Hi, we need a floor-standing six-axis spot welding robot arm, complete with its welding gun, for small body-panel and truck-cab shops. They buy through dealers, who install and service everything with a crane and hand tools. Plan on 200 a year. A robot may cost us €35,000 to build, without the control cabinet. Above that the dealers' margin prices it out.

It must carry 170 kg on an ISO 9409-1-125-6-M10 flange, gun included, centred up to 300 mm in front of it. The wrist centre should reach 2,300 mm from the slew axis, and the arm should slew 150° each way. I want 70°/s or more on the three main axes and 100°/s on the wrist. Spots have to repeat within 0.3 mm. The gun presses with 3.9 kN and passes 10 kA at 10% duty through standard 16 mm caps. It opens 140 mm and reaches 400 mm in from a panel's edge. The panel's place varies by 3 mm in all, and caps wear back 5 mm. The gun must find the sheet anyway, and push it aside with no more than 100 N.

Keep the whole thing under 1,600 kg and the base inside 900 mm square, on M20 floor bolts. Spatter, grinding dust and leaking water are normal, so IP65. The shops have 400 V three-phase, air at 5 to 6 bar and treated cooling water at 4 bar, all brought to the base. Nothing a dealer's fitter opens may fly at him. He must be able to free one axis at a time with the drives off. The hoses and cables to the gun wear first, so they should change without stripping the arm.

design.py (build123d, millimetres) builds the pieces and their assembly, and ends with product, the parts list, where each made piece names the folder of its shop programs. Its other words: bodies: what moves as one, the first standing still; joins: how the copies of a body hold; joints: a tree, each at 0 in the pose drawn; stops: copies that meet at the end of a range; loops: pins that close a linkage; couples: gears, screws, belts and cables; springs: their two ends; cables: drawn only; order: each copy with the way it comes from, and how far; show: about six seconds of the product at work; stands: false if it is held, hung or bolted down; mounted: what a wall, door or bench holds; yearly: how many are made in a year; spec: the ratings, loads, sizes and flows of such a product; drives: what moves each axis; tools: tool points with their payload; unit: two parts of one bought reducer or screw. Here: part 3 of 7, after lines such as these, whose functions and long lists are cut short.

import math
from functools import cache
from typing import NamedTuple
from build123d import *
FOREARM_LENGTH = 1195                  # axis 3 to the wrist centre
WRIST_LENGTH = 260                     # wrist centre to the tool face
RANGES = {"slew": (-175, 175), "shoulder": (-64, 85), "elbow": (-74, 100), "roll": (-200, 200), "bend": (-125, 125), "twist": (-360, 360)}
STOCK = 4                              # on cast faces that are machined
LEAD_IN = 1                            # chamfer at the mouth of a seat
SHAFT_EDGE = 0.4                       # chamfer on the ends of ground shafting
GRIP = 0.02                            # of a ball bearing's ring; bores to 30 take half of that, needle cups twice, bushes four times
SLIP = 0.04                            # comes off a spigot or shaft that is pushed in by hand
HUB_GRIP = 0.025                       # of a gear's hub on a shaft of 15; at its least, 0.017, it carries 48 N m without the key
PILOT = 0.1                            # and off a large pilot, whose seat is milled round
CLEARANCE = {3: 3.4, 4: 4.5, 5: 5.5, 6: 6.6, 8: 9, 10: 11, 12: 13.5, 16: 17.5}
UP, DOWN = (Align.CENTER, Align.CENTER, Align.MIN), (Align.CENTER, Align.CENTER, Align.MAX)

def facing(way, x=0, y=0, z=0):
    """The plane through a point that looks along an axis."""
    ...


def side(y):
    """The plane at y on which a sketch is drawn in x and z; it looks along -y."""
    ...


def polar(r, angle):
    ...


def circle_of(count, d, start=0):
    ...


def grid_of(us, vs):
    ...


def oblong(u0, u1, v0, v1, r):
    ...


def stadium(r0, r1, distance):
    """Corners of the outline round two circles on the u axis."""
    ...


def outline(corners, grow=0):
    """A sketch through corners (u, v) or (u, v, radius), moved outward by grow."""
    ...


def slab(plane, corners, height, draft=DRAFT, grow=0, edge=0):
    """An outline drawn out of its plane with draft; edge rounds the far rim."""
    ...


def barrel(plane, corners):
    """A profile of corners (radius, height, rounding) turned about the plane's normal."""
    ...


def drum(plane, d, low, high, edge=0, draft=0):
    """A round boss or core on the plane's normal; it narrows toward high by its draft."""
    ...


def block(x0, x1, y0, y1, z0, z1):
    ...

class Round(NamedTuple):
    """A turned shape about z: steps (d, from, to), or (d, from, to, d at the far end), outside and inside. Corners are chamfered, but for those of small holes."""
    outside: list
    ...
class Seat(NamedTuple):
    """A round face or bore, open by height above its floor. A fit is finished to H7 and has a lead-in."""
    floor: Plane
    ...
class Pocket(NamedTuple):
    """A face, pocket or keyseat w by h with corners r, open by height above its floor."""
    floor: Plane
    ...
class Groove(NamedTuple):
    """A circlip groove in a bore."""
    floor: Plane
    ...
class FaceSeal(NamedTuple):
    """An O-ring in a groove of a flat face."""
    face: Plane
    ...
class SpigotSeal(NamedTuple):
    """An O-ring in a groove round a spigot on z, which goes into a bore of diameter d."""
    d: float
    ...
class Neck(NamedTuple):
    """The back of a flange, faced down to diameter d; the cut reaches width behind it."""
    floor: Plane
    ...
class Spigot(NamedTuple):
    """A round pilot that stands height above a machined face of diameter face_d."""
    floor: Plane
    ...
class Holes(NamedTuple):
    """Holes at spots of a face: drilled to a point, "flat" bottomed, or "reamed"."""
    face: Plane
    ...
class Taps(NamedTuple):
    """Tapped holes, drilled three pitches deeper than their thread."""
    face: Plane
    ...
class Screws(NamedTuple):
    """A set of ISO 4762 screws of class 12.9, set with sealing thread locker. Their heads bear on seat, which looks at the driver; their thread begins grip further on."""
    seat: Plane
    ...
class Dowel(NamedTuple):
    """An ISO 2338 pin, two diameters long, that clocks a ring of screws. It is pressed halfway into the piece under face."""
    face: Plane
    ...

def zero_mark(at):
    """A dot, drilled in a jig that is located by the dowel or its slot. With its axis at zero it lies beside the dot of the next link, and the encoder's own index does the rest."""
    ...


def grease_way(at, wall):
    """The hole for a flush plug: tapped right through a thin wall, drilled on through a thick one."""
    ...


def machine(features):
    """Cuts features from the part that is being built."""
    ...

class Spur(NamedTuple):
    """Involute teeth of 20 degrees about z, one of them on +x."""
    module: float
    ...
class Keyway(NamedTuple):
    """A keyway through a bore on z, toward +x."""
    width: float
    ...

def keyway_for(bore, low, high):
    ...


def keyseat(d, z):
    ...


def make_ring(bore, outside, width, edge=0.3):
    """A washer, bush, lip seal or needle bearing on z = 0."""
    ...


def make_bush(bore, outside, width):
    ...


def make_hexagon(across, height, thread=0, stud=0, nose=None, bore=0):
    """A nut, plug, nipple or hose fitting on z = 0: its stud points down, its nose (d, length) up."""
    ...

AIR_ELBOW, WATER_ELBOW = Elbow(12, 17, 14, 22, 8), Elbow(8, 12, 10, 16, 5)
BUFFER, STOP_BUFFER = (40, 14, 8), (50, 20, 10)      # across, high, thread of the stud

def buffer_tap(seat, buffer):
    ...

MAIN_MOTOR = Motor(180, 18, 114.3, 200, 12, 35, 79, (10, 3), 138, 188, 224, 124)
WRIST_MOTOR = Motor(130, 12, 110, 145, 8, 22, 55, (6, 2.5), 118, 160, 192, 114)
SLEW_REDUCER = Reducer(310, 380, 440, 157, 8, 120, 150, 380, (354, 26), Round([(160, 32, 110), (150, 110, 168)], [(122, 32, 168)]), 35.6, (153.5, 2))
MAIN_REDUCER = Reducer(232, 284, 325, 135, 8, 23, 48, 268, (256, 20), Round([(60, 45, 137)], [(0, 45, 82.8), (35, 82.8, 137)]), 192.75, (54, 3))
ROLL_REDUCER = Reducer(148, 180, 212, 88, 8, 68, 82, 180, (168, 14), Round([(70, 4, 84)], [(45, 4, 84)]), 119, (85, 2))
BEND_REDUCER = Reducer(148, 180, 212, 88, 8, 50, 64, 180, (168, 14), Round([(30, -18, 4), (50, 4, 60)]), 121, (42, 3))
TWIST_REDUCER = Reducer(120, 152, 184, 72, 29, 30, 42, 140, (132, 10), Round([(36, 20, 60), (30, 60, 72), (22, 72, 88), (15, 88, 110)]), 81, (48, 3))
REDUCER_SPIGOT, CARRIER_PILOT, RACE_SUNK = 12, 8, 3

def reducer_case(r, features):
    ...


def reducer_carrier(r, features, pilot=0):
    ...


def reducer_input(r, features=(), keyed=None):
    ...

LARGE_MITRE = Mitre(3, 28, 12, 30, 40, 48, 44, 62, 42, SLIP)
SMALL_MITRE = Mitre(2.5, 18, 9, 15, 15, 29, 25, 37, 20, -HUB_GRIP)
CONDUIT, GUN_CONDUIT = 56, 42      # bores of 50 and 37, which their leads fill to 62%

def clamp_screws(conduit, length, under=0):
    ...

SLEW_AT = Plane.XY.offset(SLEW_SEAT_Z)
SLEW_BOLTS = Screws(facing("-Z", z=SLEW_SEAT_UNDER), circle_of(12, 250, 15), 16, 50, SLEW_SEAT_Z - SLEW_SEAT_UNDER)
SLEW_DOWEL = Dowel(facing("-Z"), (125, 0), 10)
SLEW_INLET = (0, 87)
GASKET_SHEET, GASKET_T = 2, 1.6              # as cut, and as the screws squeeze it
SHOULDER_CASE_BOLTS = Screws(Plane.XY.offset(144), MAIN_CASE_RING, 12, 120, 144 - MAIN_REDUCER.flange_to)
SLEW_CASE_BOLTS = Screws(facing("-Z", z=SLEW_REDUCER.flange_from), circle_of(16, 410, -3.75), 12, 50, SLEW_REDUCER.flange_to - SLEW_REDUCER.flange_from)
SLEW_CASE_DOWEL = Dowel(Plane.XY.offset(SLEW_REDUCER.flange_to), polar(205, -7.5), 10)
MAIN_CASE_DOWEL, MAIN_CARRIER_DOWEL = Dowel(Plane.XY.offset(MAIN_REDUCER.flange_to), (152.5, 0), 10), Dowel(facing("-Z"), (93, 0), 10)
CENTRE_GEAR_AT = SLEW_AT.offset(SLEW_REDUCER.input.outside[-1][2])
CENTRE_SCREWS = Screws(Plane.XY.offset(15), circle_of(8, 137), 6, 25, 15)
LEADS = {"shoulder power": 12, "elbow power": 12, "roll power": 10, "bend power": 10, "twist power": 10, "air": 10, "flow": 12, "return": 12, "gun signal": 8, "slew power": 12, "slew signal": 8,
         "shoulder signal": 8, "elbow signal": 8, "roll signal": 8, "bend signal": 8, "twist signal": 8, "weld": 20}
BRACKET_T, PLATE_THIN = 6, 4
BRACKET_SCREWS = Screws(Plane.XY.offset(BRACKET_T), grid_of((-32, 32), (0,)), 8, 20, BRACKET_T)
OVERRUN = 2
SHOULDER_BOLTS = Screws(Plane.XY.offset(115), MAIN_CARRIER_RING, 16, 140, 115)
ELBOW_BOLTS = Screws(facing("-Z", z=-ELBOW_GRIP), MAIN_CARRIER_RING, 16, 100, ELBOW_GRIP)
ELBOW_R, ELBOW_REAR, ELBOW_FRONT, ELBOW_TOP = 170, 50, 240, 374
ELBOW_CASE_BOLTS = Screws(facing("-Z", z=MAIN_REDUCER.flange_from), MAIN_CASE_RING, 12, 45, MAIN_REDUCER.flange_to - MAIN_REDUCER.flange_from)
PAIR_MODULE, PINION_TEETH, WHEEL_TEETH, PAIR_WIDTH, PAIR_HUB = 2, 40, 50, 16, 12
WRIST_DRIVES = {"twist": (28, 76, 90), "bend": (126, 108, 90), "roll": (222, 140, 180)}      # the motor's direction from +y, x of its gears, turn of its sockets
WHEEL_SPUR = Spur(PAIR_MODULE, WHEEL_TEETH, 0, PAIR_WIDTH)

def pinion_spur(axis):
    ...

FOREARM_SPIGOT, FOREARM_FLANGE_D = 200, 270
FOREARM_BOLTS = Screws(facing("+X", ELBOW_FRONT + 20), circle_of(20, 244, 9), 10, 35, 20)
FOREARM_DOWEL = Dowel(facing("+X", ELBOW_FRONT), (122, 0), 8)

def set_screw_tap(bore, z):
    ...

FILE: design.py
# A bolt in the motor shaft's end draws each pinion against the shaft's shoulder with 20 kN: that face stays shut up to 120 N m, and the roll pinion's teeth tilt it with 35
PINION_HUB, PINION_WASHER, PINION_BOLTS = WRIST_MOTOR.shaft + 22, (8.5, 32, 5), {"twist": 20, "bend": 40, "roll": 70}


def pinion_end(axis):
    return max(pinion_spur(axis).high, WRIST_MOTOR.shaft_length + 1)


def pinion_blank(axis):
    teeth, end = pinion_spur(axis), pinion_end(axis)
    nose = [(PINION_HUB, teeth.high, end)] * (end > teeth.high)
    return Round([(PINION_HUB, 12, teeth.low), (teeth.tip_d(), teeth.low, teeth.high), *nose], [(WRIST_MOTOR.shaft, 12, end)])


def pinion_keyway(axis):
    return Keyway(WRIST_MOTOR.key[0], WRIST_MOTOR.shaft / 2 + WRIST_MOTOR.key[1] + 0.3, 12, pinion_end(axis))


def pinion_bolt(axis):
    seat = pinion_end(axis) + PINION_WASHER[2]
    return Screws(Plane.XY.offset(seat), [(0, 0)], 8, PINION_BOLTS[axis], seat - WRIST_MOTOR.shaft_length)


def make_pinion(axis):
    with BuildPart() as pinion:
        pinion_blank(axis).turn()
        machine([pinion_spur(axis), pinion_keyway(axis)])
    return pinion.part


# The shafts: outside, bore, and where each ends in the forearm's frame
SHAFTS = {"twist": (15, 0, FOREARM_LENGTH - SMALL_MITRE.front), "bend": (30, 20, FOREARM_LENGTH - LARGE_MITRE.front), "roll": (45, 36, 870)}
NEEDLES = {"bend": (15, 21, 16), "roll": (30, 37, 16)}      # drawn cup needle bearings in the tubes' ends
# A lip seal in the front of each tube runs on the shaft inside it, so that wrist and elbow each keep their own grease
SHAFT_SEALS = {"bend": (15, 21, 3), "roll": (30, 37, 4)}
LIP = 0.4      # by which a lip seal is narrower than its shaft
# Without a steady at its middle the twist shaft would whirl at 1,700 rpm, and it runs at 2,100
STEADY_BUSH = (SHAFTS["twist"][0] + 0.1, SHAFTS["bend"][1] + 0.4, 20)      # its rubber case takes up the scatter of the tube's bore
# The mitre's thrust bearing brings its own races: one sits on the gear's hub against its back, the other on the bend tube's end and the large mitre
THRUST_BEARINGS = {"twist": (15.1, 28, 3.9), "bend": (30.1, 47, 3.9), "mitre": (SMALL_MITRE.hub + SLIP, 42, LARGE_MITRE.front - SMALL_MITRE.back - SLIP)}
ROLL_TAIL, TAIL_RELIEF = 98, 0.1      # the roll tube is ground down as far as its bearing's seat
WHEEL_LENGTH = PAIR_WIDTH + PAIR_HUB
WHEEL_SET_Z = PAIR_WIDTH + PAIR_HUB / 2


def tail_d(axis):
    return SHAFTS[axis][0] - TAIL_RELIEF * (axis == "roll")


def wheel_blank(axis):
    shaft = tail_d(axis)
    return Round([(WHEEL_SPUR.tip_d(), 0, PAIR_WIDTH), (shaft + 22, PAIR_WIDTH, WHEEL_LENGTH)], [(shaft - HUB_GRIP * (axis == "twist"), 0, WHEEL_LENGTH)])


def make_wheel(axis):
    with BuildPart() as wheel:
        wheel_blank(axis).turn()
        machine([WHEEL_SPUR, keyway_for(SHAFTS[axis][0], 0, WHEEL_LENGTH), set_screw_tap(tail_d(axis), WHEEL_SET_Z)])
    return wheel.part


def shaft_at(axis):
    return facing("+X", WRIST_DRIVES[axis][1]).location


def shaft_length(axis):
    return SHAFTS[axis][2] - WRIST_DRIVES[axis][1]


def shaft_keys(axis):
    return WHEEL_LENGTH / 2, shaft_length(axis) - 11


def needle_seats(axis):
    return {"twist": [], "bend": [0, shaft_length(axis) - 16], "roll": [0]}[axis]


def seal_seat(axis):
    """The bend tube's seal lies behind its front needle bearing."""
    return shaft_length(axis) - SHAFT_SEALS[axis][2] - NEEDLES[axis][2] * (axis == "bend")


def end_seats(axis):
    """The ground bores in the ends of a tube: diameter, from, to."""
    return [(NEEDLES[axis][1], 0, NEEDLES[axis][2]), (SHAFT_SEALS[axis][1], seal_seat(axis), shaft_length(axis))] if axis in NEEDLES else []


END_WASHER = (5.3, 20, 1.5)
SHAFT_END_SCREW = Screws(Plane.XY.offset(shaft_length("twist") + END_WASHER[2]), [(0, 0)], 5, 10, END_WASHER[2])
# The twist shaft's ends are tapped: the front for its mitre's screw, the rear for the stud that draws its wheel on, so that this force passes no bearing of the wrist
TWIST_SHAFT_TAPS = [SHAFT_END_SCREW.taps(), Taps(facing("-Z"), [(0, 0)], 6, 12)]


def make_shaft(axis):
    d, bore, _ = SHAFTS[axis]
    tail = [(tail_d(axis), 0, ROLL_TAIL)] * (axis == "roll")
    with BuildPart() as shaft:
        Round([*tail, (d, ROLL_TAIL * len(tail), shaft_length(axis))], edge=SHAFT_EDGE).turn()
        if bore:
            Cylinder(bore / 2, shaft_length(axis), align=UP, mode=Mode.SUBTRACT)
        for seat in end_seats(axis):
            add(drum(Plane.XY, *seat), mode=Mode.SUBTRACT)
        machine([keyseat(d, z) for z in shaft_keys(axis)] + TWIST_SHAFT_TAPS * (axis == "twist"))
    return shaft.part


def make_needles(axis):
    bore, outside, width = NEEDLES[axis]
    return make_ring(bore + 0.04, outside + 2 * GRIP, width)


def make_shaft_seal(axis):
    shaft, outside, width = SHAFT_SEALS[axis]
    return make_bush(shaft - LIP, outside, width)


def make_twist_pinion():
    return make_pinion("twist")


def make_twist_wheel():
    return make_wheel("twist")


def make_twist_shaft():
    return make_shaft("twist")


def make_bend_pinion():
    return make_pinion("bend")


def make_bend_wheel():
    return make_wheel("bend")


def make_bend_tube():
    return make_shaft("bend")


def make_roll_pinion():
    return make_pinion("roll")


def make_roll_wheel():
    return make_wheel("roll")


def make_roll_tube():
    return make_shaft("roll")


# The bracket on top of the housing: a foot, an upright and a shelf for the clamp
TOP_BRACKET_W, TOP_BRACKET_HIGH, TOP_BRACKET_SHELF, BEND_R = 104, 98, 124, 6
TOP_BRACKET_TOE, TOP_BRACKET_HEEL = 16, 26
TOP_CLAMP_AT = Pos(0, -TOP_BRACKET_HEEL - BRACKET_T - TOP_BRACKET_SHELF / 2, TOP_BRACKET_HIGH + BRACKET_T)
TOP_BRACKET_CUTS = [clamp_screws(CONDUIT, 12).on(TOP_CLAMP_AT).taps(BRACKET_T + 2)]


def make_top_bracket():
    t, high, r, toe, heel = BRACKET_T, TOP_BRACKET_HIGH, BEND_R, TOP_BRACKET_TOE, -TOP_BRACKET_HEEL
    end = heel - t - TOP_BRACKET_SHELF
    with BuildPart() as bracket:
        add(slab(facing("+X", -TOP_BRACKET_W / 2), [(toe, 0), (toe, t), (heel, t, r), (heel, high + t, r + t), (end, high + t), (end, high), (heel - t, high, r), (heel - t, 0, r + t)], TOP_BRACKET_W, draft=0))
        machine([BRACKET_SCREWS.holes(), *TOP_BRACKET_CUTS])
    return bracket.part


# ================================================================ forearm: x from axis 3, on the line of axis 4
FOREARM_END, ROLL_X = 826, 790
FOREARM_SKIN = [(FOREARM_SPIGOT / 2 + STOCK, 228), (FOREARM_SPIGOT / 2 + STOCK, 235), (FOREARM_FLANGE_D / 2, 237), (FOREARM_FLANGE_D / 2, 262, 4), (104, 265, 10),
                (70, 375, 160), (64, 712, 30), (104, 748, 14), (106, 803, 4), (119, 805, 3), (119, FOREARM_END + STOCK)]      # radius, x
# The hollow, with a wall at each end for the roll tube's bearing and for the reducer
FOREARM_CORE = [(33, 200), (33, 262), (90, 262, 12), (57, 372, 160), (51, 716, 30), (84, 748, 4), (84, 760, 4), (28, 760), (28, ROLL_X + STOCK), (70, ROLL_X + STOCK),
                (71, ROLL_X + 8), (94, ROLL_X + 8, 5), (94, 860)]
ROLL_BEARING = (45, 75, 16)      # 6009
ROLL_BEARING_AT = facing("+X", 240)
ROLL_CLIP = (78, 2.5, 6)
ROLL_AT = facing("+X", ROLL_X)
ROLL_RELIEF = ROLL_REDUCER.body + 6      # the reducer's case turns 3 clear of it, and 4 clear of its floor
CARRIER_GROUPS = [polar(56, group + step) for group in (60, 180, 300) for step in (-21, 0, 21)]
CARRIER_BOLTS = Screws(Plane.XY.offset(72), CARRIER_GROUPS, 10, 90, 72)
CARRIER_DOWEL = Dowel(facing("-Z"), polar(56, 120), 8)
# A lip seal on the roll tube keeps the grease out of the forearm. Fresh grease enters before it, and leaves by the wrist body's plugs
TUBE_SEAL = (SHAFTS["roll"][0] - LIP, 65, 10)
TUBE_SEAL_AT = ROLL_AT.offset(-24)
ROLL_INLET_AT = Plane(Pos(ROLL_X - 8, 0, 0) * Rot(30, 0, 0) * facing("+Z", z=105.5).location)
FOREARM_HOLES = grease_way(ROLL_INLET_AT, 75)
ROLL_SEAL = (ROLL_REDUCER.body - PILOT, 200, 12)
COLLAR = Round([(196 - PILOT, -5, 0), (238, 0, 8), (211, 8, 30)], [(184, -5, 18), (ROLL_SEAL[1], 18, 30)], 1)
COLLAR_AT = facing("+X", FOREARM_END)
COLLAR_SCREWS = Screws(Plane.XY.offset(8), circle_of(20, 225, 9), 6, 20, 8)
FOREARM_CLAMP_AT = Plane((640, -102, 0), x_dir=(0, 0, 1), z_dir=(0, -1, 0))
ZERO_PLATE_AT = facing("+Y", 784, 122, 0)
ZERO_PLATE = [(-14, -24, 6), (62, -24, 6), (92, -5), (86, 0), (92, 5), (62, 24, 6), (-14, 24, 6)]      # its notch marks the zero of axis 4
ZERO_SCREWS = Screws(Plane.XY.offset(PLATE_THIN), grid_of((0,), (-12, 12)), 6, 16, PLATE_THIN)
FOREARM_O_RING = FaceSeal(facing("-X", ELBOW_FRONT), 212)

# Elbow end with its bearing; collar and reducer seat; pads
FOREARM_CUTS = [
    Seat(facing("-X", ELBOW_FRONT - 8), 220, 16), Spigot(facing("-X", ELBOW_FRONT), FOREARM_SPIGOT - PILOT, FOREARM_FLANGE_D + 10, 8), FOREARM_O_RING,
    Seat(facing("-X", 240 + ROLL_BEARING[2]), ROLL_BEARING[1] + SLIP / 2, ROLL_BEARING[2] + 8, True),
    Groove(facing("-X", 240), ROLL_CLIP[0], ROLL_CLIP[1] + 0.15),
    Neck(facing("-X", ELBOW_FRONT + FOREARM_BOLTS.grip + 6), 224, 6), FOREARM_BOLTS.back_holes(), FOREARM_DOWEL.mating_slot(),
    Seat(COLLAR_AT, 250, 14), Seat(COLLAR_AT.offset(-7), 196, 7, True), COLLAR_SCREWS.on(COLLAR_AT).taps(),
    Seat(ROLL_AT.offset(4), ROLL_RELIEF, 2 * STOCK), Seat(ROLL_AT, ROLL_REDUCER.carrier, 4, True), CARRIER_BOLTS.on(ROLL_AT).taps(), CARRIER_DOWEL.on(ROLL_AT).mating_slot(),
    Seat(TUBE_SEAL_AT, TUBE_SEAL[1], ROLL_X - TUBE_SEAL_AT.origin.X, True),
    Pocket(FOREARM_CLAMP_AT, 124, 60, 25, 8), clamp_screws(GUN_CONDUIT, 16).on(FOREARM_CLAMP_AT).taps(),
    Pocket(ZERO_PLATE_AT, 70, 90, 25, 8), ZERO_SCREWS.on(ZERO_PLATE_AT).taps(),
]


@cache
def forearm_body():
    with BuildPart() as body:
        add(barrel(facing("+X"), [(0, FOREARM_SKIN[0][1]), *FOREARM_SKIN, (0, FOREARM_SKIN[-1][1])]))
        for hand in (1, -1):                                 # flats for the maker's name
            add(slab(side(hand * 63), oblong(420, 690, -40, 40, 36), -hand * 20, draft=0), mode=Mode.SUBTRACT)
        add(slab(FOREARM_CLAMP_AT.offset(-62), oblong(-46, 46, -16, 16, 8), 62 + STOCK, draft=2))
        add(slab(ZERO_PLATE_AT.offset(-22), oblong(-24, 18, -28, 28, 6), 22 + STOCK, draft=4))
    return body.part


@cache
def forearm_room():
    with BuildPart() as room:
        add(barrel(facing("+X"), [(0, 200), *FOREARM_CORE, (0, 860)]))
    return room.part


def make_forearm():
    with BuildPart() as forearm:
        add(forearm_body())
        add(forearm_room(), mode=Mode.SUBTRACT)
        machine([*FOREARM_CUTS, *FOREARM_HOLES])
    return forearm.part


def zero_plate_sketch():
    with BuildSketch() as sketch:
        add(outline(ZERO_PLATE))
        with Locations(ZERO_SCREWS.spots):
            Circle(CLEARANCE[6] / 2, mode=Mode.SUBTRACT)
    return sketch.sketch


def make_zero_plate():
    with BuildPart() as plate:
        extrude(zero_plate_sketch(), PLATE_THIN, dir=(0, 0, 1))
    return plate.part


def make_roll_collar():
    with BuildPart() as collar:
        COLLAR.turn()
        COLLAR_SCREWS.holes().cut()
    return collar.part


# ================================================================ wrist body: the wrist centre is its origin
WRIST_FACE = ROLL_X + ROLL_REDUCER.flange_to - FOREARM_LENGTH
NECK_D, HEAD_D, HEAD_BORE, HEAD_CAP_D = 112, 156, 92, 95
HEAD_LEFT, HEAD_RIGHT = 58, -64
WRIST_SKIN = [(106, WRIST_FACE - STOCK), (106, WRIST_FACE + 32, 4), (84, WRIST_FACE + 34, 10), (70, -235, 90), (NECK_D / 2, -175, 90), (NECK_D / 2, -30)]
# The hollow for shafts and mitre gears
WRIST_CORE = [(84, WRIST_FACE - 30), (84, WRIST_FACE + 10, 4), (72, WRIST_FACE + 16, 12), (58, -240, 70), (38, -188, 70), (38, -88, 6), (27, -88), (27, -50), (43.5, -50), (43.5, 100)]
WRIST_CASE_RING = circle_of(16, 196, 11.25)
WRIST_BOLTS = Screws(Plane.XY.offset(ROLL_REDUCER.flange_to + 27), WRIST_CASE_RING, 8, 40, 27)
ROLL_CASE_DOWEL = Dowel(Plane.XY.offset(ROLL_REDUCER.flange_to), (98, 0), 8)
ROLL_IN_WRIST = facing("+X", ROLL_X - FOREARM_LENGTH)
BEND_AT = facing("+Y", y=HEAD_LEFT)
BEND_BEARING = (30, 62, 16)      # 6206
BEND_BEARING_AT = facing("+X", -LARGE_MITRE.hub_end - BEND_BEARING[2])
HEAD_CAP_AT = facing("+X", 49)
# A cartridge holds a cross shaft in two bearings; z runs from the mitre gear's apex outward
CROSS_BEARING = (15, 32, 9)
CARTRIDGE = Round([(50 - SLIP, SMALL_MITRE.hub_end, -HEAD_RIGHT), (90, -HEAD_RIGHT, 90)], [(32, SMALL_MITRE.hub_end, 46), (27, 46, 81), (32, 81, 90)])
CARTRIDGE_SCREWS = Screws(Plane.XY.offset(83), [polar(35, a) for a in (-105, 0, 105)], 6, 30, 83 + HEAD_RIGHT)
CARTRIDGE_CUTS = [CARTRIDGE_SCREWS.counterbores(7), CARTRIDGE_SCREWS.holes()]
CROSS_SPACER = (15 + SLIP, 20, CARTRIDGE.inside[1][2] - CARTRIDGE.inside[1][1])      # between the inner rings, so that the end screws don't load the balls
CROSS_TEETH = Spur(2.5, 46, 96, 112)
# All seven hubs between the twist shaft and its reducer are drawn on tight, with a stud in the shaft's end, so that the reversing 23 N m of the axis' peak do not reach the keys
CROSS_GEAR = Round([(SMALL_MITRE.hub_face, 90, 90 + LEAD_IN, SMALL_MITRE.hub), (SMALL_MITRE.hub, 90 + LEAD_IN, 96), (CROSS_TEETH.tip_d(), 96, 112)], [(15 - HUB_GRIP, 90, 112)])
CROSS_X = CROSS_TEETH.module * CROSS_TEETH.teeth
CROSS_FROM, CROSS_TO = SMALL_MITRE.front + 0.5, 111.5
CROSS_KEYS = (26.5, 100.5)
END_SCREWS = [Screws(Plane.XY.offset(CROSS_TEETH.high + END_WASHER[2]), [(0, 0)], 5, 10, END_WASHER[2] + 0.5),
              Screws(facing("-Z", z=SMALL_MITRE.front - END_WASHER[2]), [(0, 0)], 5, 10, END_WASHER[2] + 0.5)]
CROSS_SHAFT = Round([(15, CROSS_FROM, CROSS_TO)])
CROSS_SHAFT_CUTS = [*[s.taps() for s in END_SCREWS], *[keyseat(15, z) for z in CROSS_KEYS]]
FIRST_CROSS, SECOND_CROSS = facing("-Y"), facing("-Y", CROSS_X)
# A buffer under the neck and one over it; between them and the head the neck is flattened, so that they are met 4 degrees before the iron
BEND_STOP_R, BEND_STOP_SEAT, NECK_FLAT = 172, 60, 50
BEND_STOPS_AT = [facing(way, -BEND_STOP_R, 0, hand * BEND_STOP_SEAT) for way, hand in (("-Z", -1), ("+Z", 1))]
CARTRIDGE_O_RING = FaceSeal(FIRST_CROSS.offset(-HEAD_RIGHT), 80, 2)
WRIST_PLUGS_AT = [facing("-Y", -130, -NECK_D / 2), Plane(Pos(-265, -77.8, 0) * Rot(0, 0, 14.5) * facing("-Y").location)]
BEND_MARK_X = -118
# Plugs; zero marks of axes 4 and 5
WRIST_HOLES = [*[cut for at in WRIST_PLUGS_AT for cut in grease_way(at, 18)], zero_mark(facing("+Y", WRIST_FACE + 8, WRIST_SKIN[0][0])), zero_mark(facing("+Y", BEND_MARK_X, NECK_D / 2))]
# Roll reducer; head bore and bearing; bend reducer; cartridge; buffers
WRIST_CUTS = [
    Seat(facing("-X", WRIST_FACE), 224, 14), Seat(facing("-X", WRIST_FACE + 7), ROLL_REDUCER.body, 7, True),
    Neck(facing("-X", WRIST_FACE + WRIST_BOLTS.grip + 8), 180, 8), WRIST_BOLTS.on(ROLL_IN_WRIST).back_holes(), ROLL_CASE_DOWEL.on(ROLL_IN_WRIST).mating_slot(),
    Seat(facing("+X", 62), 108, 20), Seat(facing("+X", -50), HEAD_CAP_D, 112, True),
    Seat(BEND_BEARING_AT.offset(18), BEND_BEARING[1] + 0.6, 10, True, False), Seat(BEND_BEARING_AT, BEND_BEARING[1] + SLIP, 18, True, False),      # a wider step leads the bearing in
    Seat(BEND_AT, HEAD_D + 8, 12), Seat(BEND_AT.offset(-40), HEAD_BORE, 40, True), CARRIER_BOLTS.on(BEND_AT).taps(), CARRIER_DOWEL.on(BEND_AT).mating_slot(),
    Seat(FIRST_CROSS.offset(-HEAD_RIGHT), 110, 10), Seat(FIRST_CROSS.offset(34), 50, -HEAD_RIGHT - 34, True), CARTRIDGE_SCREWS.on(FIRST_CROSS).taps(), CARTRIDGE_O_RING,
    *[cut for at in BEND_STOPS_AT for cut in (Seat(at, 46, 8), buffer_tap(at, BUFFER))],
]


@cache
def wrist_body():
    with BuildPart() as body:
        # Flange and neck with its flats, the head across them, and the buffers' bosses
        add(barrel(facing("+X"), [(0, WRIST_FACE - 11), *WRIST_SKIN, (0, -30)]))
        for hand in (1, -1):
            add(slab(Plane.XY.offset(hand * (NECK_FLAT + 10)), oblong(-BEND_STOP_R, 0, -NECK_D, NECK_D, 0), -hand * 10, draft=30), mode=Mode.SUBTRACT)
        add(barrel(facing("+Y"), [(0, HEAD_RIGHT - 7), (48, HEAD_RIGHT - STOCK), (52, -60), (HEAD_D / 2, -57.5, 6), (HEAD_D / 2, HEAD_LEFT + STOCK), (0, HEAD_LEFT + 9)]))
        for at in BEND_STOPS_AT:
            add(drum(at, 44, -14, 3, draft=4))
    return body.part


@cache
def wrist_room():
    with BuildPart() as room:
        add(barrel(facing("+X"), [(0, WRIST_FACE - 30), *WRIST_CORE, (0, 100)]))
        add(barrel(facing("+Y"), [(0, -90), (21, -90), (21, 0), (41, 0), (41, 90), (0, 90)]))
    return room.part


def make_wrist_body():
    with BuildPart() as wrist:
        add(wrist_body())
        add(wrist_room(), mode=Mode.SUBTRACT)
        machine([*WRIST_CUTS, *WRIST_HOLES])
    return wrist.part


def make_head_cap():
    with BuildPart() as cap:
        Round([(HEAD_CAP_D + 4 * GRIP, 0, 12)], edge=1).turn()
        Cylinder(HEAD_CAP_D / 2 - 4, 9, align=UP, mode=Mode.SUBTRACT)
    return cap.part


@cache
def make_cartridge():
    with BuildPart() as cartridge:
        CARTRIDGE.turn()
        machine(CARTRIDGE_CUTS)
    return cartridge.part


@cache
def make_cross_shaft():
    with BuildPart() as shaft:
        CROSS_SHAFT.turn()
        machine(CROSS_SHAFT_CUTS)
    return shaft.part


CROSS_KEYWAY = keyway_for(15, 90, 112)


@cache
def make_cross_gear():
    with BuildPart() as gear:
        CROSS_GEAR.turn()
        machine([CROSS_TEETH, CROSS_KEYWAY])
    return gear.part


# ================================================================ swing housing: a fork round the wrist body's head
CHEEK_D, CHEEK_FACE = 216, HEAD_LEFT + BEND_REDUCER.flange_from
GEAR_CASE = stadium(100, 80, CROSS_X)      # the right cheek, x and z
GEAR_CASE_FACE, GEAR_ROOM_FLOOR = -124, -92
FORK_LEFT, FORK_RIGHT = HEAD_LEFT + 5, HEAD_RIGHT - 4
TWIST_X = WRIST_LENGTH - 20                              # the output face of the axis 6 reducer
TWIST_AT = facing("-X", TWIST_X)
TWIST_FACE = TWIST_X - TWIST_REDUCER.flange_to
SWING_ROWS = [(10, -112, 104, 104, 14), (70, -110, 103, 99, 30), (130, -102, 98, 91, 60), (175, -93, 93, 91, 86), (TWIST_FACE + STOCK, -92.5, 92.5, 92.5, 90)]      # x, y from, y to, half height, corner
FORK_ANGLE = 180 - RANGES["bend"][1]
# A striker above and one below meet the wrist's buffers squarely, a little past each end of axis 5; a channel in the fork lets the neck go on as they give
STRIKER, STRIKER_FOOT, STRIKER_TOP = oblong(146, 186, -22, 22, 6), 84, 108
BUFFER_GIVE, CHANNEL_HALF, CHANNEL_END = 4, 40, 145      # the give in degrees
BEND_CASE_BOLTS = Screws(Plane.XY.offset(BEND_REDUCER.flange_to), WRIST_CASE_RING, 8, 30, BEND_REDUCER.flange_to - BEND_REDUCER.flange_from)
TWIST_CASE_BOLTS = Screws(facing("-Z", z=TWIST_REDUCER.flange_from), circle_of(16, 168, 11.25), 8, 25, TWIST_REDUCER.flange_to - TWIST_REDUCER.flange_from)
BEND_CASE_DOWEL, TWIST_CASE_DOWEL = Dowel(facing("-Z", z=BEND_REDUCER.flange_from), (98, 0), 8), Dowel(Plane.XY.offset(TWIST_REDUCER.flange_to), (84, 0), 8)
FORK_BEARING = (90, 115, 13)      # 6818
FORK_BEARING_AT = FIRST_CROSS.offset(75)
COVER_T = 6
COVER_AT = side(GEAR_CASE_FACE)
COVER_SCREWS = Screws(Plane.XY.offset(GASKET_T + COVER_T), [*[polar(86, a) for a in (95, 150, 210, 265)], (58, 77), (58, -77), *[(CROSS_X + polar(72, a)[0], polar(72, a)[1]) for a in (-78, -26, 26, 78)]], 6, 16, GASKET_T + COVER_T)
GEAR_ROOM = oblong(-64, CROSS_X + 64, -64, 64, 64)
SWING_PLUGS_AT = [Plane(Rot(angle, 0, 0) * facing("+Z", 174, 0, 96).location) for angle in (45, 135)]
# Plugs; zero marks of axes 5 and 6
SWING_HOLES = [*[cut for at in SWING_PLUGS_AT for cut in grease_way(at, 23)], zero_mark(facing("-X", -CHEEK_D / 2, FORK_LEFT + 8)), zero_mark(facing("+Z", TWIST_FACE - 6, 0, SWING_ROWS[-1][3]))]
# Bend reducer; cover and fork bearing; cartridge; twist reducer
SWING_CUTS = [
    Seat(facing("+Y", y=CHEEK_FACE), CHEEK_D + 4, 14), Seat(facing("+Y", y=FORK_LEFT - 1), BEND_REDUCER.body, CHEEK_FACE - FORK_LEFT + 1, True), BEND_CASE_BOLTS.on(BEND_AT).taps(),
    BEND_CASE_DOWEL.on(BEND_AT).mating_slot(), TWIST_CASE_DOWEL.on(TWIST_AT).mating_slot(),
    Pocket(facing("-Y", 48, GEAR_CASE_FACE), 330, 230, 25, 14), COVER_SCREWS.on(COVER_AT).taps(),
    Seat(FORK_BEARING_AT, FORK_BEARING[1], -GEAR_ROOM_FLOOR - 75, True),
    Seat(SECOND_CROSS.offset(-HEAD_RIGHT), 93, HEAD_RIGHT - GEAR_ROOM_FLOOR + 1), Seat(SECOND_CROSS.offset(20), 50, -HEAD_RIGHT - 20, True), CARTRIDGE_SCREWS.on(SECOND_CROSS).taps(),
    Seat(facing("+X", TWIST_FACE), 200, STOCK + 1), Seat(facing("+X", TWIST_FACE - REDUCER_SPIGOT - 2), TWIST_REDUCER.body, REDUCER_SPIGOT + 2, True), TWIST_CASE_BOLTS.on(TWIST_AT).taps(),
]


@cache
def swing_body():
    with BuildPart() as body:
        # The body runs from the square fork into the round nose; a cheek on each side, and the strikers
        loft([facing("+X", x) * outline(oblong(y0, y1, -high, high, r)) for x, y0, y1, high, r in SWING_ROWS])
        add(drum(facing("+Y"), CHEEK_D, FORK_LEFT - 6, CHEEK_FACE + STOCK))
        add(slab(side(FORK_RIGHT + 4), GEAR_CASE, FORK_RIGHT + 4 - GEAR_CASE_FACE + STOCK, draft=0))
        for hand in (1, -1):
            add(slab(Plane.XY.offset(hand * STRIKER_FOOT), STRIKER, hand * (STRIKER_TOP - STRIKER_FOOT), draft=8))
    return body.part


def beside_neck(past, along, across):
    """The point that lies along the neck's axis and across from it, with axis 5 so many degrees past its range."""
    return tuple(a + b for a, b in zip(polar(along, FORK_ANGLE - past), polar(across, FORK_ANGLE - past - 90)))


@cache
def swing_gap():
    """The gap of the fork: room for the head, and for the neck at both ends of the bend."""
    clear = NECK_D / 2 + 4
    along, across = Vector(polar(1, FORK_ANGLE)), Vector(polar(1, FORK_ANGLE - 90))
    mouth = across * clear + along * 220
    with BuildPart() as gap:
        add(slab(side(FORK_LEFT), [(clear / across.X, 0), (mouth.X, mouth.Y), (-150, mouth.Y), (-150, -mouth.Y), (mouth.X, -mouth.Y)], FORK_LEFT + NECK_D / 2 + 5, draft=0))
        add(slab(side(FORK_LEFT), oblong(-150, 62, -200, 200, 0), FORK_LEFT - FORK_RIGHT, draft=0))
        add(drum(facing("+Y"), HEAD_D + 7, FORK_LEFT, -NECK_D / 2 - 5))
        channel = [*[beside_neck(OVERRUN + BUFFER_GIVE, along, NECK_FLAT + 3) for along in (50, CHANNEL_END)], *[beside_neck(OVERRUN, along, BEND_STOP_SEAT + BUFFER[1]) for along in (CHANNEL_END + 2, 230)]]
        add(slab(side(CHANNEL_HALF), [*channel, (0, channel[-1][1]), (0, -channel[-1][1]), *[(x, -z) for x, z in channel[::-1]]], 2 * CHANNEL_HALF, draft=0))
    return gap.part


@cache
def swing_room():
    with BuildPart() as room:
        # Rooms for both reducers, the cross gears and the last mitre pair
        add(drum(facing("+Y"), BEND_REDUCER.body - 2 * STOCK, FORK_LEFT - 1, CHEEK_FACE + STOCK))
        add(slab(side(GEAR_ROOM_FLOOR), GEAR_ROOM, GEAR_ROOM_FLOOR - GEAR_CASE_FACE + STOCK, draft=0))
        add(drum(FIRST_CROSS, 106, 60, 100))
        add(drum(SECOND_CROSS, 84, 68, 100))
        add(drum(SECOND_CROSS, 42, 0, 100))
        add(barrel(facing("+X"), [(0, CROSS_X - 20), (16, CROSS_X - 20), (30, CROSS_X - 2), (30, 140, 6), (52, 163, 8), (73, 163, 2), (73, TWIST_FACE + STOCK), (0, TWIST_FACE + STOCK)]))
        add(drum(SECOND_CROSS, 54, 8, 36))
    return room.part


def make_swing_housing():
    with BuildPart() as housing:
        add(swing_body())
        add([swing_gap(), swing_room()], mode=Mode.SUBTRACT)
        machine([*SWING_CUTS, *SWING_HOLES])
    return housing.part


def cheek_sketch(open_middle):
    with BuildSketch() as sketch:
        add(outline(GEAR_CASE))
        if open_middle:
            add(outline(GEAR_ROOM), mode=Mode.SUBTRACT)
        with Locations(COVER_SCREWS.spots):
            Circle(CLEARANCE[6] / 2, mode=Mode.SUBTRACT)
    return sketch.sketch


def make_cheek_gasket():
    with BuildPart() as gasket:
        extrude(cheek_sketch(True), GASKET_SHEET, dir=(0, 0, 1))
    return gasket.part


def make_cheek_cover():
    with BuildPart() as cover:
        extrude(cheek_sketch(False), COVER_T, dir=(0, 0, 1))
    return cover.part


# ISO 9409-1-125-6-M10, with its recess of 80 H7; the tool face is z = 0
TOOL_RECESS = 80
TOOL_FLANGE = Round([(150, -40, -20), (160, -20, 0)], [(TWIST_REDUCER.carrier, -40, -20), (40, -20, -8), (TOOL_RECESS, -8, 0)], 1)
TOOL_FLANGE_BOLTS = Screws(Plane.XY.offset(-9), circle_of(12, 100, 15), 8, 25, 11)
GUN_BOLTS = Screws(Plane.XY.offset(24), circle_of(6, 125), 10, 35, 24)
GUN_DOWEL, FLANGE_DOWEL = Dowel(Plane.XY, polar(62.5, 90), 10), Dowel(Plane.XY.offset(-20), polar(50, -30), 8)
TOOL_FLANGE_CUTS = [TOOL_FLANGE_BOLTS.counterbores(9), TOOL_FLANGE_BOLTS.holes(), GUN_BOLTS.taps(13.3), GUN_DOWEL.hole(), FLANGE_DOWEL.mating_slot()]
FLANGE_MARK = zero_mark(facing("+Y", y=TOOL_FLANGE.outside[0][0] / 2, z=-33))
TOOL_FACE = facing("+X")


def make_tool_flange():
    with BuildPart() as flange:
        TOOL_FLANGE.turn()
        machine([*TOOL_FLANGE_CUTS, FLANGE_MARK])
    return flange.part


# ---------------------------------------------------------------- the reducers' holes
def centre_bore(r, d):
    return Holes(Plane.XY.offset(r.length), [(0, 0)], d, r.length + 1, "flat")


def kidneys():
    """The three pockets in which the heads of a wrist reducer's bolts lie."""
    return Holes(Plane.XY.offset(BEND_REDUCER.length), [polar(56, group + step) for group in (60, 180, 300) for step in (-21, -10.5, 0, 10.5, 21)], 26, BEND_REDUCER.length - 72, "flat")


# O-rings on the carriers: the shoulder's bolts come from the grease, so one lies on each side of them, as of the slew's inlet
SLEW_O_RING, SLEW_INLET_O_RING, ROLL_O_RING, *SHOULDER_O_RINGS = [FaceSeal(facing("-Z"), bore) for bore in (140, 200, 130, 150, 212)]
BEND_O_RING = SpigotSeal(HEAD_BORE, -CARRIER_PILOT / 2, 2)
SLEW_CARRIER_TAPS = SLEW_BOLTS.of(SLEW_AT).taps()
SLEW_INPUT_TAPS = CENTRE_SCREWS.on(CENTRE_GEAR_AT).of(SLEW_AT).taps()
SHOULDER_CASE_TAPS = SHOULDER_CASE_BOLTS.taps(MAIN_REDUCER.flange_to - MAIN_REDUCER.flange_from)
ELBOW_CARRIER_TAPS = ELBOW_BOLTS.taps()
ROLL_CASE_TAPS = WRIST_BOLTS.taps(ROLL_REDUCER.flange_to - ROLL_REDUCER.flange_from)
TWIST_IN_TOOL = facing("-X", TWIST_X - WRIST_LENGTH)
TWIST_CARRIER_TAPS = TOOL_FLANGE_BOLTS.on(TOOL_FACE).of(TWIST_IN_TOOL).taps()
MAIN_KEYWAY = Keyway(MAIN_MOTOR.key[0], MAIN_MOTOR.shaft / 2 + MAIN_MOTOR.key[1] + 0.3, 82.8, 137)
TWIST_END_SCREW = Screws(Plane.XY.offset(110 + END_WASHER[2]), [(0, 0)], 5, 10, END_WASHER[2])


def make_slew_case():
    return reducer_case(SLEW_REDUCER, [SLEW_CASE_BOLTS.holes(), SLEW_CASE_DOWEL.hole()])


def make_slew_carrier():
    return reducer_carrier(SLEW_REDUCER, [centre_bore(SLEW_REDUCER, 122), SLEW_CARRIER_TAPS, SLEW_DOWEL.hole(), SLEW_O_RING, SLEW_INLET_O_RING,
                                          Holes(Plane.XY.offset(SLEW_REDUCER.length), [SLEW_INLET], 6, SLEW_REDUCER.length + 1)])


def make_shoulder_case():
    return reducer_case(MAIN_REDUCER, [SHOULDER_CASE_TAPS, MAIN_CASE_DOWEL.hole()])


def make_shoulder_carrier():
    return reducer_carrier(MAIN_REDUCER, [SHOULDER_BOLTS.counterbores(20), SHOULDER_BOLTS.holes(), MAIN_CARRIER_DOWEL.hole(), *SHOULDER_O_RINGS])


def make_elbow_case():
    return reducer_case(MAIN_REDUCER, [ELBOW_CASE_BOLTS.holes(), MAIN_CASE_DOWEL.hole()])


def make_elbow_carrier():
    return reducer_carrier(MAIN_REDUCER, [ELBOW_CARRIER_TAPS, MAIN_CARRIER_DOWEL.hole()])


def make_roll_case():
    return reducer_case(ROLL_REDUCER, [ROLL_CASE_TAPS, ROLL_CASE_DOWEL.hole()])


def make_roll_carrier():
    return reducer_carrier(ROLL_REDUCER, [centre_bore(ROLL_REDUCER, 54), kidneys(), CARRIER_BOLTS.holes(), CARRIER_DOWEL.hole(), ROLL_O_RING])


BEND_NIPPLE_AT = Rot(0, 0, 292.5) * facing("+X", BEND_REDUCER.body / 2 - 1, 0, BEND_REDUCER.length - 8).location      # between two of its bolts


def make_bend_case():
    """It comes with the grease nipple of its main bearings."""
    with BuildPart() as case:
        add(reducer_case(BEND_REDUCER, [BEND_CASE_BOLTS.holes(), BEND_CASE_DOWEL.hole()]))
        add(BEND_NIPPLE_AT * make_hexagon(9, 5, nose=(6.5, 8)))
    return case.part


def make_bend_carrier():
    return reducer_carrier(BEND_REDUCER, [Holes(facing("-Z", z=-CARRIER_PILOT), [(0, 0)], LARGE_MITRE.hub + 1, CARRIER_PILOT + 4, "flat"), kidneys(), CARRIER_BOLTS.holes(), BEND_O_RING,
                                          CARRIER_DOWEL.hole(), Holes(Plane.XY.offset(BEND_REDUCER.length), [(0, 0)], 20, 2, "flat")], HEAD_BORE)


def make_twist_case():
    return reducer_case(TWIST_REDUCER, [TWIST_CASE_BOLTS.holes(), TWIST_CASE_DOWEL.hole()])


def make_twist_carrier():
    return reducer_carrier(TWIST_REDUCER, [TWIST_CARRIER_TAPS, FLANGE_DOWEL.on(TOOL_FACE).of(TWIST_IN_TOOL).hole()])


def make_slew_input():
    return reducer_input(SLEW_REDUCER, [SLEW_INPUT_TAPS])


@cache
def make_main_input():
    return reducer_input(MAIN_REDUCER, [MAIN_KEYWAY])


def make_roll_input():
    return reducer_input(ROLL_REDUCER, [keyway_for(SHAFTS["roll"][0], 4, 84)])


def make_bend_input():
    return reducer_input(BEND_REDUCER, keyed=(LARGE_MITRE.bore, -7))


def make_twist_input():
    return reducer_input(TWIST_REDUCER, [TWIST_END_SCREW.taps()], (SMALL_MITRE.bore, 99))


# ================================================================ welding gun: x runs out of the tool face, the electrodes lie along z
FRAME_HALF, FRAME_W, PLATE_T = 80, 140, 12
ADAPTER_L, TRANSFORMER_END, FRAME_END = 58, 372, 424
ELECTRODE_X, GUIDE_X = 526, 448
GUN_STROKE, GUN_BORE, GUN_ROD = 160, 105, 35


def plate_screws(spots, size, length):
    """Through the upper hanger plate, and through the lower."""
    return [Screws(facing(way, z=hand * (FRAME_HALF + PLATE_T)), [(x, hand * y) for x, y in spots], size, length, PLATE_T) for way, hand in (("+Z", 1), ("-Z", -1))]


ADAPTER_SCREWS = plate_screws(grid_of((39,), (-50, 50)), 10, 30)
HANGER_SCREWS = plate_screws(grid_of((110, 200, 354), (-56, 56)), 8, 25)
# The equaliser: cylinder and C-arm slide on two rods between the hanger plates. Between spots a small air cylinder holds them on the lower buffers with 630 N, twice their weight, however the gun lies.
# To weld, a regulator lets it just carry their weight at that tilt and 50 N more: the fixed cap rises 3 to the sheet, and stays there while the C-arm gives 6 and the cap wears 6
FLOAT_TRAVEL = 15
FLOAT_X, FLOAT_Y, FLOAT_ROD = 400, -20, 20
FLOAT_RODS = grid_of((FLOAT_X,), (FLOAT_Y - 30, FLOAT_Y + 30))
FLOAT_SCREWS = plate_screws(FLOAT_RODS, 10, 30)
FLOAT_ROD_TAPS = [s._replace(spots=[(0, 0)]).on(Pos(0, 0, FRAME_HALF)).taps() for s in FLOAT_SCREWS]
FLOAT_BUSH = (FLOAT_ROD + 0.06, 23, 30)
FLOAT_BUFFER = (FLOAT_ROD - LIP, 32, 3)
# ISO 21287, bore 40 and stroke 20. It stands on spacers over the rods' screws; its rod is screwed into the crosshead first, and its case then finds its own place
EQUALISER_SIDE, EQUALISER_L, EQUALISER_BORE, EQUALISER_STROKE, EQUALISER_HOLES = 54.5, 65, 40, 20, grid_of((-19, 19), (-19, 19))
EQUALISER_ROD, EQUALISER_STUD, EQUALISER_SPACER = 12, (10, 16, 1.25), (5.3, 10, 12)      # the stud's size, length and pitch
EQUALISER_END, EQUALISER_SUNK = 14, 6      # the wall at each end of its bore; the screws' heads
EQUALISER_AT = facing("+Z", FLOAT_X, FLOAT_Y, FRAME_HALF + PLATE_T + EQUALISER_SPACER[2])
EQUALISER_SCREWS = Screws(Plane.XY.offset(EQUALISER_L - EQUALISER_SUNK), EQUALISER_HOLES, 5, 80, EQUALISER_L - EQUALISER_SUNK + EQUALISER_SPACER[2])
EQUALISER_HOSE = 6
EQUALISER_PORTS = [facing("-Y", 0, -EQUALISER_SIDE / 2 - 8, z) for z in (EQUALISER_END / 2, EQUALISER_L - EQUALISER_END / 2)]
CROSSHEAD_LOW, CROSSHEAD_TOP = FLOAT_BUFFER[2] - FRAME_HALF, FRAME_HALF - FLOAT_BUFFER[2] - FLOAT_TRAVEL
EQUALISER_ROD_AT = facing("+Z", FLOAT_X, FLOAT_Y, CROSSHEAD_TOP)
ADAPTER, ADAPTER_PILOT = oblong(-FRAME_W / 2 - 4, FRAME_W / 2 + 4, -FRAME_HALF, FRAME_HALF, 22), 6
ADAPTER_CUTS = [Spigot(facing("-X"), TOOL_RECESS - SLIP, 240, ADAPTER_PILOT), GUN_BOLTS.on(TOOL_FACE).counterbores(ADAPTER_L - GUN_BOLTS.grip), GUN_BOLTS.on(TOOL_FACE).holes(),
                GUN_DOWEL.on(TOOL_FACE).mating_slot(), *[s.taps() for s in ADAPTER_SCREWS]]


def make_gun_adapter():
    with BuildPart() as adapter:
        add(slab(facing("+X", -ADAPTER_PILOT), ADAPTER, ADAPTER_L + ADAPTER_PILOT, draft=0))
        machine(ADAPTER_CUTS)
    return adapter.part


HANGER_RIGHT = -FRAME_W / 2 - 6
HANGER = [(22, HANGER_RIGHT, 8), (FRAME_END, HANGER_RIGHT, 12), (FRAME_END, 30, 12), (TRANSFORMER_END, 30, 6), (TRANSFORMER_END, FRAME_W / 2, 8), (22, FRAME_W / 2, 8)]
TERMINAL_X, TERMINAL_YS = 300, (0, -46)      # each in the plane in which its shunt bends
HANGER_WINDOW = oblong(TERMINAL_X - 42, TERMINAL_X + 36, TERMINAL_YS[1] - 19, TERMINAL_YS[0] + 19, 6)
HANGER_TAPS = grid_of((160, 240), (-24, 24))
DRESS_X, DRESS_SCREWS = 68, clamp_screws(GUN_CONDUIT, 16)      # the conduit's clamp under the gun
DRESS_CLAMP_AT = Plane((DRESS_X, 0, -FRAME_HALF - PLATE_T), x_dir=(0, 1, 0), z_dir=(0, 0, -1))
HANGER_CUTS = [*[Holes(Plane.XY.offset(PLATE_T), s.spots, CLEARANCE[s.size], PLATE_T + 1) for s in (ADAPTER_SCREWS[0], HANGER_SCREWS[0], FLOAT_SCREWS[0])],
               Taps(Plane.XY.offset(PLATE_T), [*HANGER_TAPS, *[(DRESS_X, y) for y, _ in DRESS_SCREWS.spots]], 6, PLATE_T + 2),
               Taps(facing("+Z", FLOAT_X, FLOAT_Y, PLATE_T), EQUALISER_HOLES, EQUALISER_SCREWS.size, PLATE_T + 2), Holes(Plane.XY.offset(PLATE_T), [(FLOAT_X, FLOAT_Y)], EQUALISER_ROD + 3, PLATE_T + 1)]


def hanger_sketch():
    with BuildSketch() as sketch:
        add(outline(HANGER))
        add(outline(HANGER_WINDOW), mode=Mode.SUBTRACT)
    return sketch.sketch


@cache
def make_hanger_plate():
    with BuildPart() as plate:
        extrude(hanger_sketch(), PLATE_T, dir=(0, 0, 1))
        machine(HANGER_CUTS)
    return plate.part


@cache
def make_equaliser_rod():
    with BuildPart() as rod:
        Round([(FLOAT_ROD, 0, 2 * FRAME_HALF)], edge=SHAFT_EDGE).turn()
        machine(FLOAT_ROD_TAPS)
    return rod.part


def push_in_port(at, d):
    """The collar of a push-in port or gland, on the part that is being built."""
    add(drum(at, d + 6, -9, 0, edge=1))
    Holes(at, [(0, 0)], d, 16, "flat").cut()


def make_equaliser_cylinder():
    half = EQUALISER_SIDE / 2
    with BuildPart() as cylinder:
        add(slab(Plane.XY, oblong(-half, half, -half, half, 6), EQUALISER_L, 0))
        Round([(EQUALISER_ROD + 0.06, 0, EQUALISER_END), (EQUALISER_BORE, EQUALISER_END, EQUALISER_L - EQUALISER_END)], edge=0).turn(Mode.SUBTRACT)
        for at in EQUALISER_PORTS:
            push_in_port(at, EQUALISER_HOSE)
        machine([EQUALISER_SCREWS.counterbores(EQUALISER_SUNK), EQUALISER_SCREWS.holes()])
    return cylinder.part


def make_equaliser_piston():
    """The shoulder of its rod on z = 0. The buffers stop it short of both ends of its bore."""
    low = EQUALISER_AT.origin.Z + EQUALISER_END + (EQUALISER_STROKE - FLOAT_TRAVEL) / 2 - CROSSHEAD_TOP
    with BuildPart() as piston:
        Round([(EQUALISER_STUD[0], -EQUALISER_STUD[1], 0), (EQUALISER_ROD, 0, low), (EQUALISER_BORE - 0.1, low, low + EQUALISER_L - 2 * EQUALISER_END - EQUALISER_STROKE)], edge=0.3).turn()
    return piston.part


# The equaliser's regulator, on the transformer's right. Its ports: supply, its lead, and one for each side of the piston
REGULATOR_AT, REGULATOR_L, REGULATOR_W, REGULATOR_H = facing("-Y", 320, -FRAME_W / 2, 36), 80, 50, 30
REGULATOR_SCREWS = Screws(Plane.XY.offset(REGULATOR_H), grid_of((-16, 30), (-14,)), 5, 40, REGULATOR_H)
SIGNAL_LEAD = 5
REGULATOR_PORTS = [*[(facing("-X", -REGULATOR_L / 2 - 8, v, REGULATOR_H / 2), d) for v, d in ((-8, EQUALISER_HOSE), (12, SIGNAL_LEAD))],
                   *[(facing("+Y", u, REGULATOR_W / 2 + 8, REGULATOR_H / 2), EQUALISER_HOSE) for u in (26, 6)]]

def make_regulator():
    with BuildPart() as regulator:
        add(slab(Plane.XY, oblong(-REGULATOR_L / 2, REGULATOR_L / 2, -REGULATOR_W / 2, REGULATOR_W / 2, 4), REGULATOR_H, 0))
        for port_at in REGULATOR_PORTS:
            push_in_port(*port_at)
        REGULATOR_SCREWS.holes().cut()
    return regulator.part


BUS_BAR_L, BUS_BAR_W, BUS_BAR_H = 60, 32, 45
BUS_BARS_AT = [facing("-Z", TERMINAL_X, y, -FRAME_HALF) for y in TERMINAL_YS]
BUS_SCREWS = Screws(Plane.XY.offset(22), grid_of((-20, 20), (0,)), 8, 35, 22)
LUG_FOOT, LUG_HALF, LUG_REACH, LUG_HIGH = 8, 14, 38, 36
LUG_SLANT = 35      # of its end, through which the moving shunt leaves toward its loop
LUG_PIN = Dowel(Plane.XY, (-10, 8), 5)      # it keeps the lug from turning on its screw
LUG_SCREW = Screws(Plane.XY.offset(LUG_FOOT), [(0, 0)], 10, 25, LUG_FOOT)
BUS_LUG_AT = Plane.XY.offset(BUS_BAR_H)
BUS_BAR_CUTS = [BUS_SCREWS.counterbores(BUS_BAR_H - 22), BUS_SCREWS.holes(), LUG_SCREW.on(BUS_LUG_AT).taps(), LUG_PIN.on(BUS_LUG_AT).hole()]
VALVE_AT = facing("+Y", 345, FRAME_W / 2, 0)
VALVE_SCREWS = Screws(Plane.XY.offset(44), [(0, -22), (0, 28)], 6, 55, 44)
TRANSFORMER_PORTS = [facing("-Y", x, -FRAME_W / 2, -40) for x in (290, 220)]      # cooling water in and out
TRANSFORMER_TAPS = [*[s.taps() for s in HANGER_SCREWS], *[BUS_SCREWS.on(at).taps() for at in BUS_BARS_AT], VALVE_SCREWS.on(VALVE_AT).taps(), REGULATOR_SCREWS.on(REGULATOR_AT).taps(),
                    *[Taps(at, [(0, 0)], WATER_ELBOW.thread, 10) for at in TRANSFORMER_PORTS]]


def make_transformer():
    with BuildPart() as transformer:
        add(slab(facing("+X", ADAPTER_L + 1), oblong(-FRAME_W / 2, FRAME_W / 2, -FRAME_HALF, FRAME_HALF, 4), TRANSFORMER_END - ADAPTER_L - 1, draft=0))
        for hand in (1, -1):
            add(block(0, FRAME_END, hand * FRAME_W / 2 - 3, hand * FRAME_W / 2 + 3, -12, -8), mode=Mode.SUBTRACT)
        machine(TRANSFORMER_TAPS)
    return transformer.part


@cache
def make_bus_bar():
    with BuildPart() as bar:
        Box(BUS_BAR_L, BUS_BAR_W, BUS_BAR_H, align=UP)
        machine(BUS_BAR_CUTS)
    return bar.part


@cache
def make_shunt_lug():
    """The foils are pressed into the block at its end."""
    skew = LUG_HALF * math.tan(math.radians(LUG_SLANT))
    with BuildPart() as lug:
        add(slab(Plane.XY, [(LUG_HALF, -LUG_HALF), (LUG_HALF, LUG_HALF), (-LUG_REACH - skew, LUG_HALF), (-LUG_REACH + skew, -LUG_HALF)], LUG_HIGH, 0))
        add(block(-LUG_HALF, LUG_HALF, -LUG_HALF, LUG_HALF, LUG_FOOT, LUG_HIGH), mode=Mode.SUBTRACT)
        machine([LUG_SCREW.holes(), LUG_PIN.mating_hole()._replace(depth=LUG_FOOT)])
    return lug.part


AIR_HOSE = 12
# The valve's push-in ports, with the hose that each takes: supply, to close the gun, to open it, and the supply on to the equaliser
VALVE_PORTS = [(facing("+Y", 20, 76, 20), LEADS["air"]), (facing("+X", 64, 0, 30), AIR_HOSE), (facing("-X", -24, 0, 30), AIR_HOSE), (facing("+Y", 35, 76, 20), EQUALISER_HOSE)]


def make_valve_block():
    """A 5/3 valve with two coils, on its base. Without current it springs to its middle, and vents both sides of the piston."""
    with BuildPart() as valve:
        add(slab(Plane.XY, oblong(-16, 56, -48, 10, 4), 44, 0))
        add(slab(Plane.XY, oblong(-12, 50, 14, 44, 3), 44, 0))
        add(slab(Plane.XY, oblong(-4, 44, -122, 68, 3), 38, 0))
        for port_at in VALVE_PORTS:
            push_in_port(*port_at)
        VALVE_SCREWS.holes().cut()
    return valve.part


VALVE_COILS = [(44, -80), (44, 56)]


@cache
def make_valve_coil():
    with BuildPart() as coil:
        add(slab(Plane.XY.offset(4), oblong(0, 42, -11, 11, 4), 36, 0))
        add(slab(Plane.XY.offset(4), oblong(8, 42, -20, 20, 4), 36, 0))
    return coil.part


TOP_OF_GUN = Plane.XY.offset(FRAME_HALF + PLATE_T)
JUNCTION_BASE_T = 25
JUNCTION_BASE = oblong(128, 286, -46, 46, 6)
JUNCTION_SCREWS = Screws(TOP_OF_GUN.offset(JUNCTION_BASE_T + 28), HANGER_TAPS, 6, 60, JUNCTION_BASE_T + 28)
JUNCTION_BASE_CUTS = [Holes(Plane.XY.offset(JUNCTION_BASE_T), HANGER_TAPS, CLEARANCE[6], JUNCTION_BASE_T + 1)]


def make_junction_base():
    with BuildPart() as base:
        add(slab(Plane.XY, JUNCTION_BASE, JUNCTION_BASE_T, 0))
        machine(JUNCTION_BASE_CUTS)
    return base.part


JUNCTION_GLAND = facing("-Y", 200, -32, 66)


def make_junction_box():
    """The primary's plug housing, with two spare entries on its left and the weld cable's gland on its right."""
    with BuildPart() as box:
        add(slab(Plane.XY, oblong(126, 290, -56, 56, 6), 28, 0))
        add(slab(side(52), [(134, 26), (358, 26), (374, 66, 12), (330, 104, 30), (200, 112, 30), (134, 70, 12)], 64, 0, edge=8))
        add(drum(JUNCTION_GLAND, 30, -22, 0, edge=3))
        Holes(JUNCTION_GLAND, [(0, 0)], LEADS["weld"], 24, "flat").cut()
        for x, z, d in ((338, 62, 52), (184, 84, 34)):
            add(drum(facing("+Y", x, 40, z), d + 10, 0, 20, edge=2))
            add(drum(facing("+Y", x, 20, z), d, 0, 42), mode=Mode.SUBTRACT)
        Holes(Plane.XY.offset(130), HANGER_TAPS, 12, 102, "flat").cut()
        Holes(Plane.XY.offset(28), HANGER_TAPS, CLEARANCE[6], 29).cut()
    return box.part


WATER_AT = facing("-Z", 200, 0, -FRAME_HALF - PLATE_T)
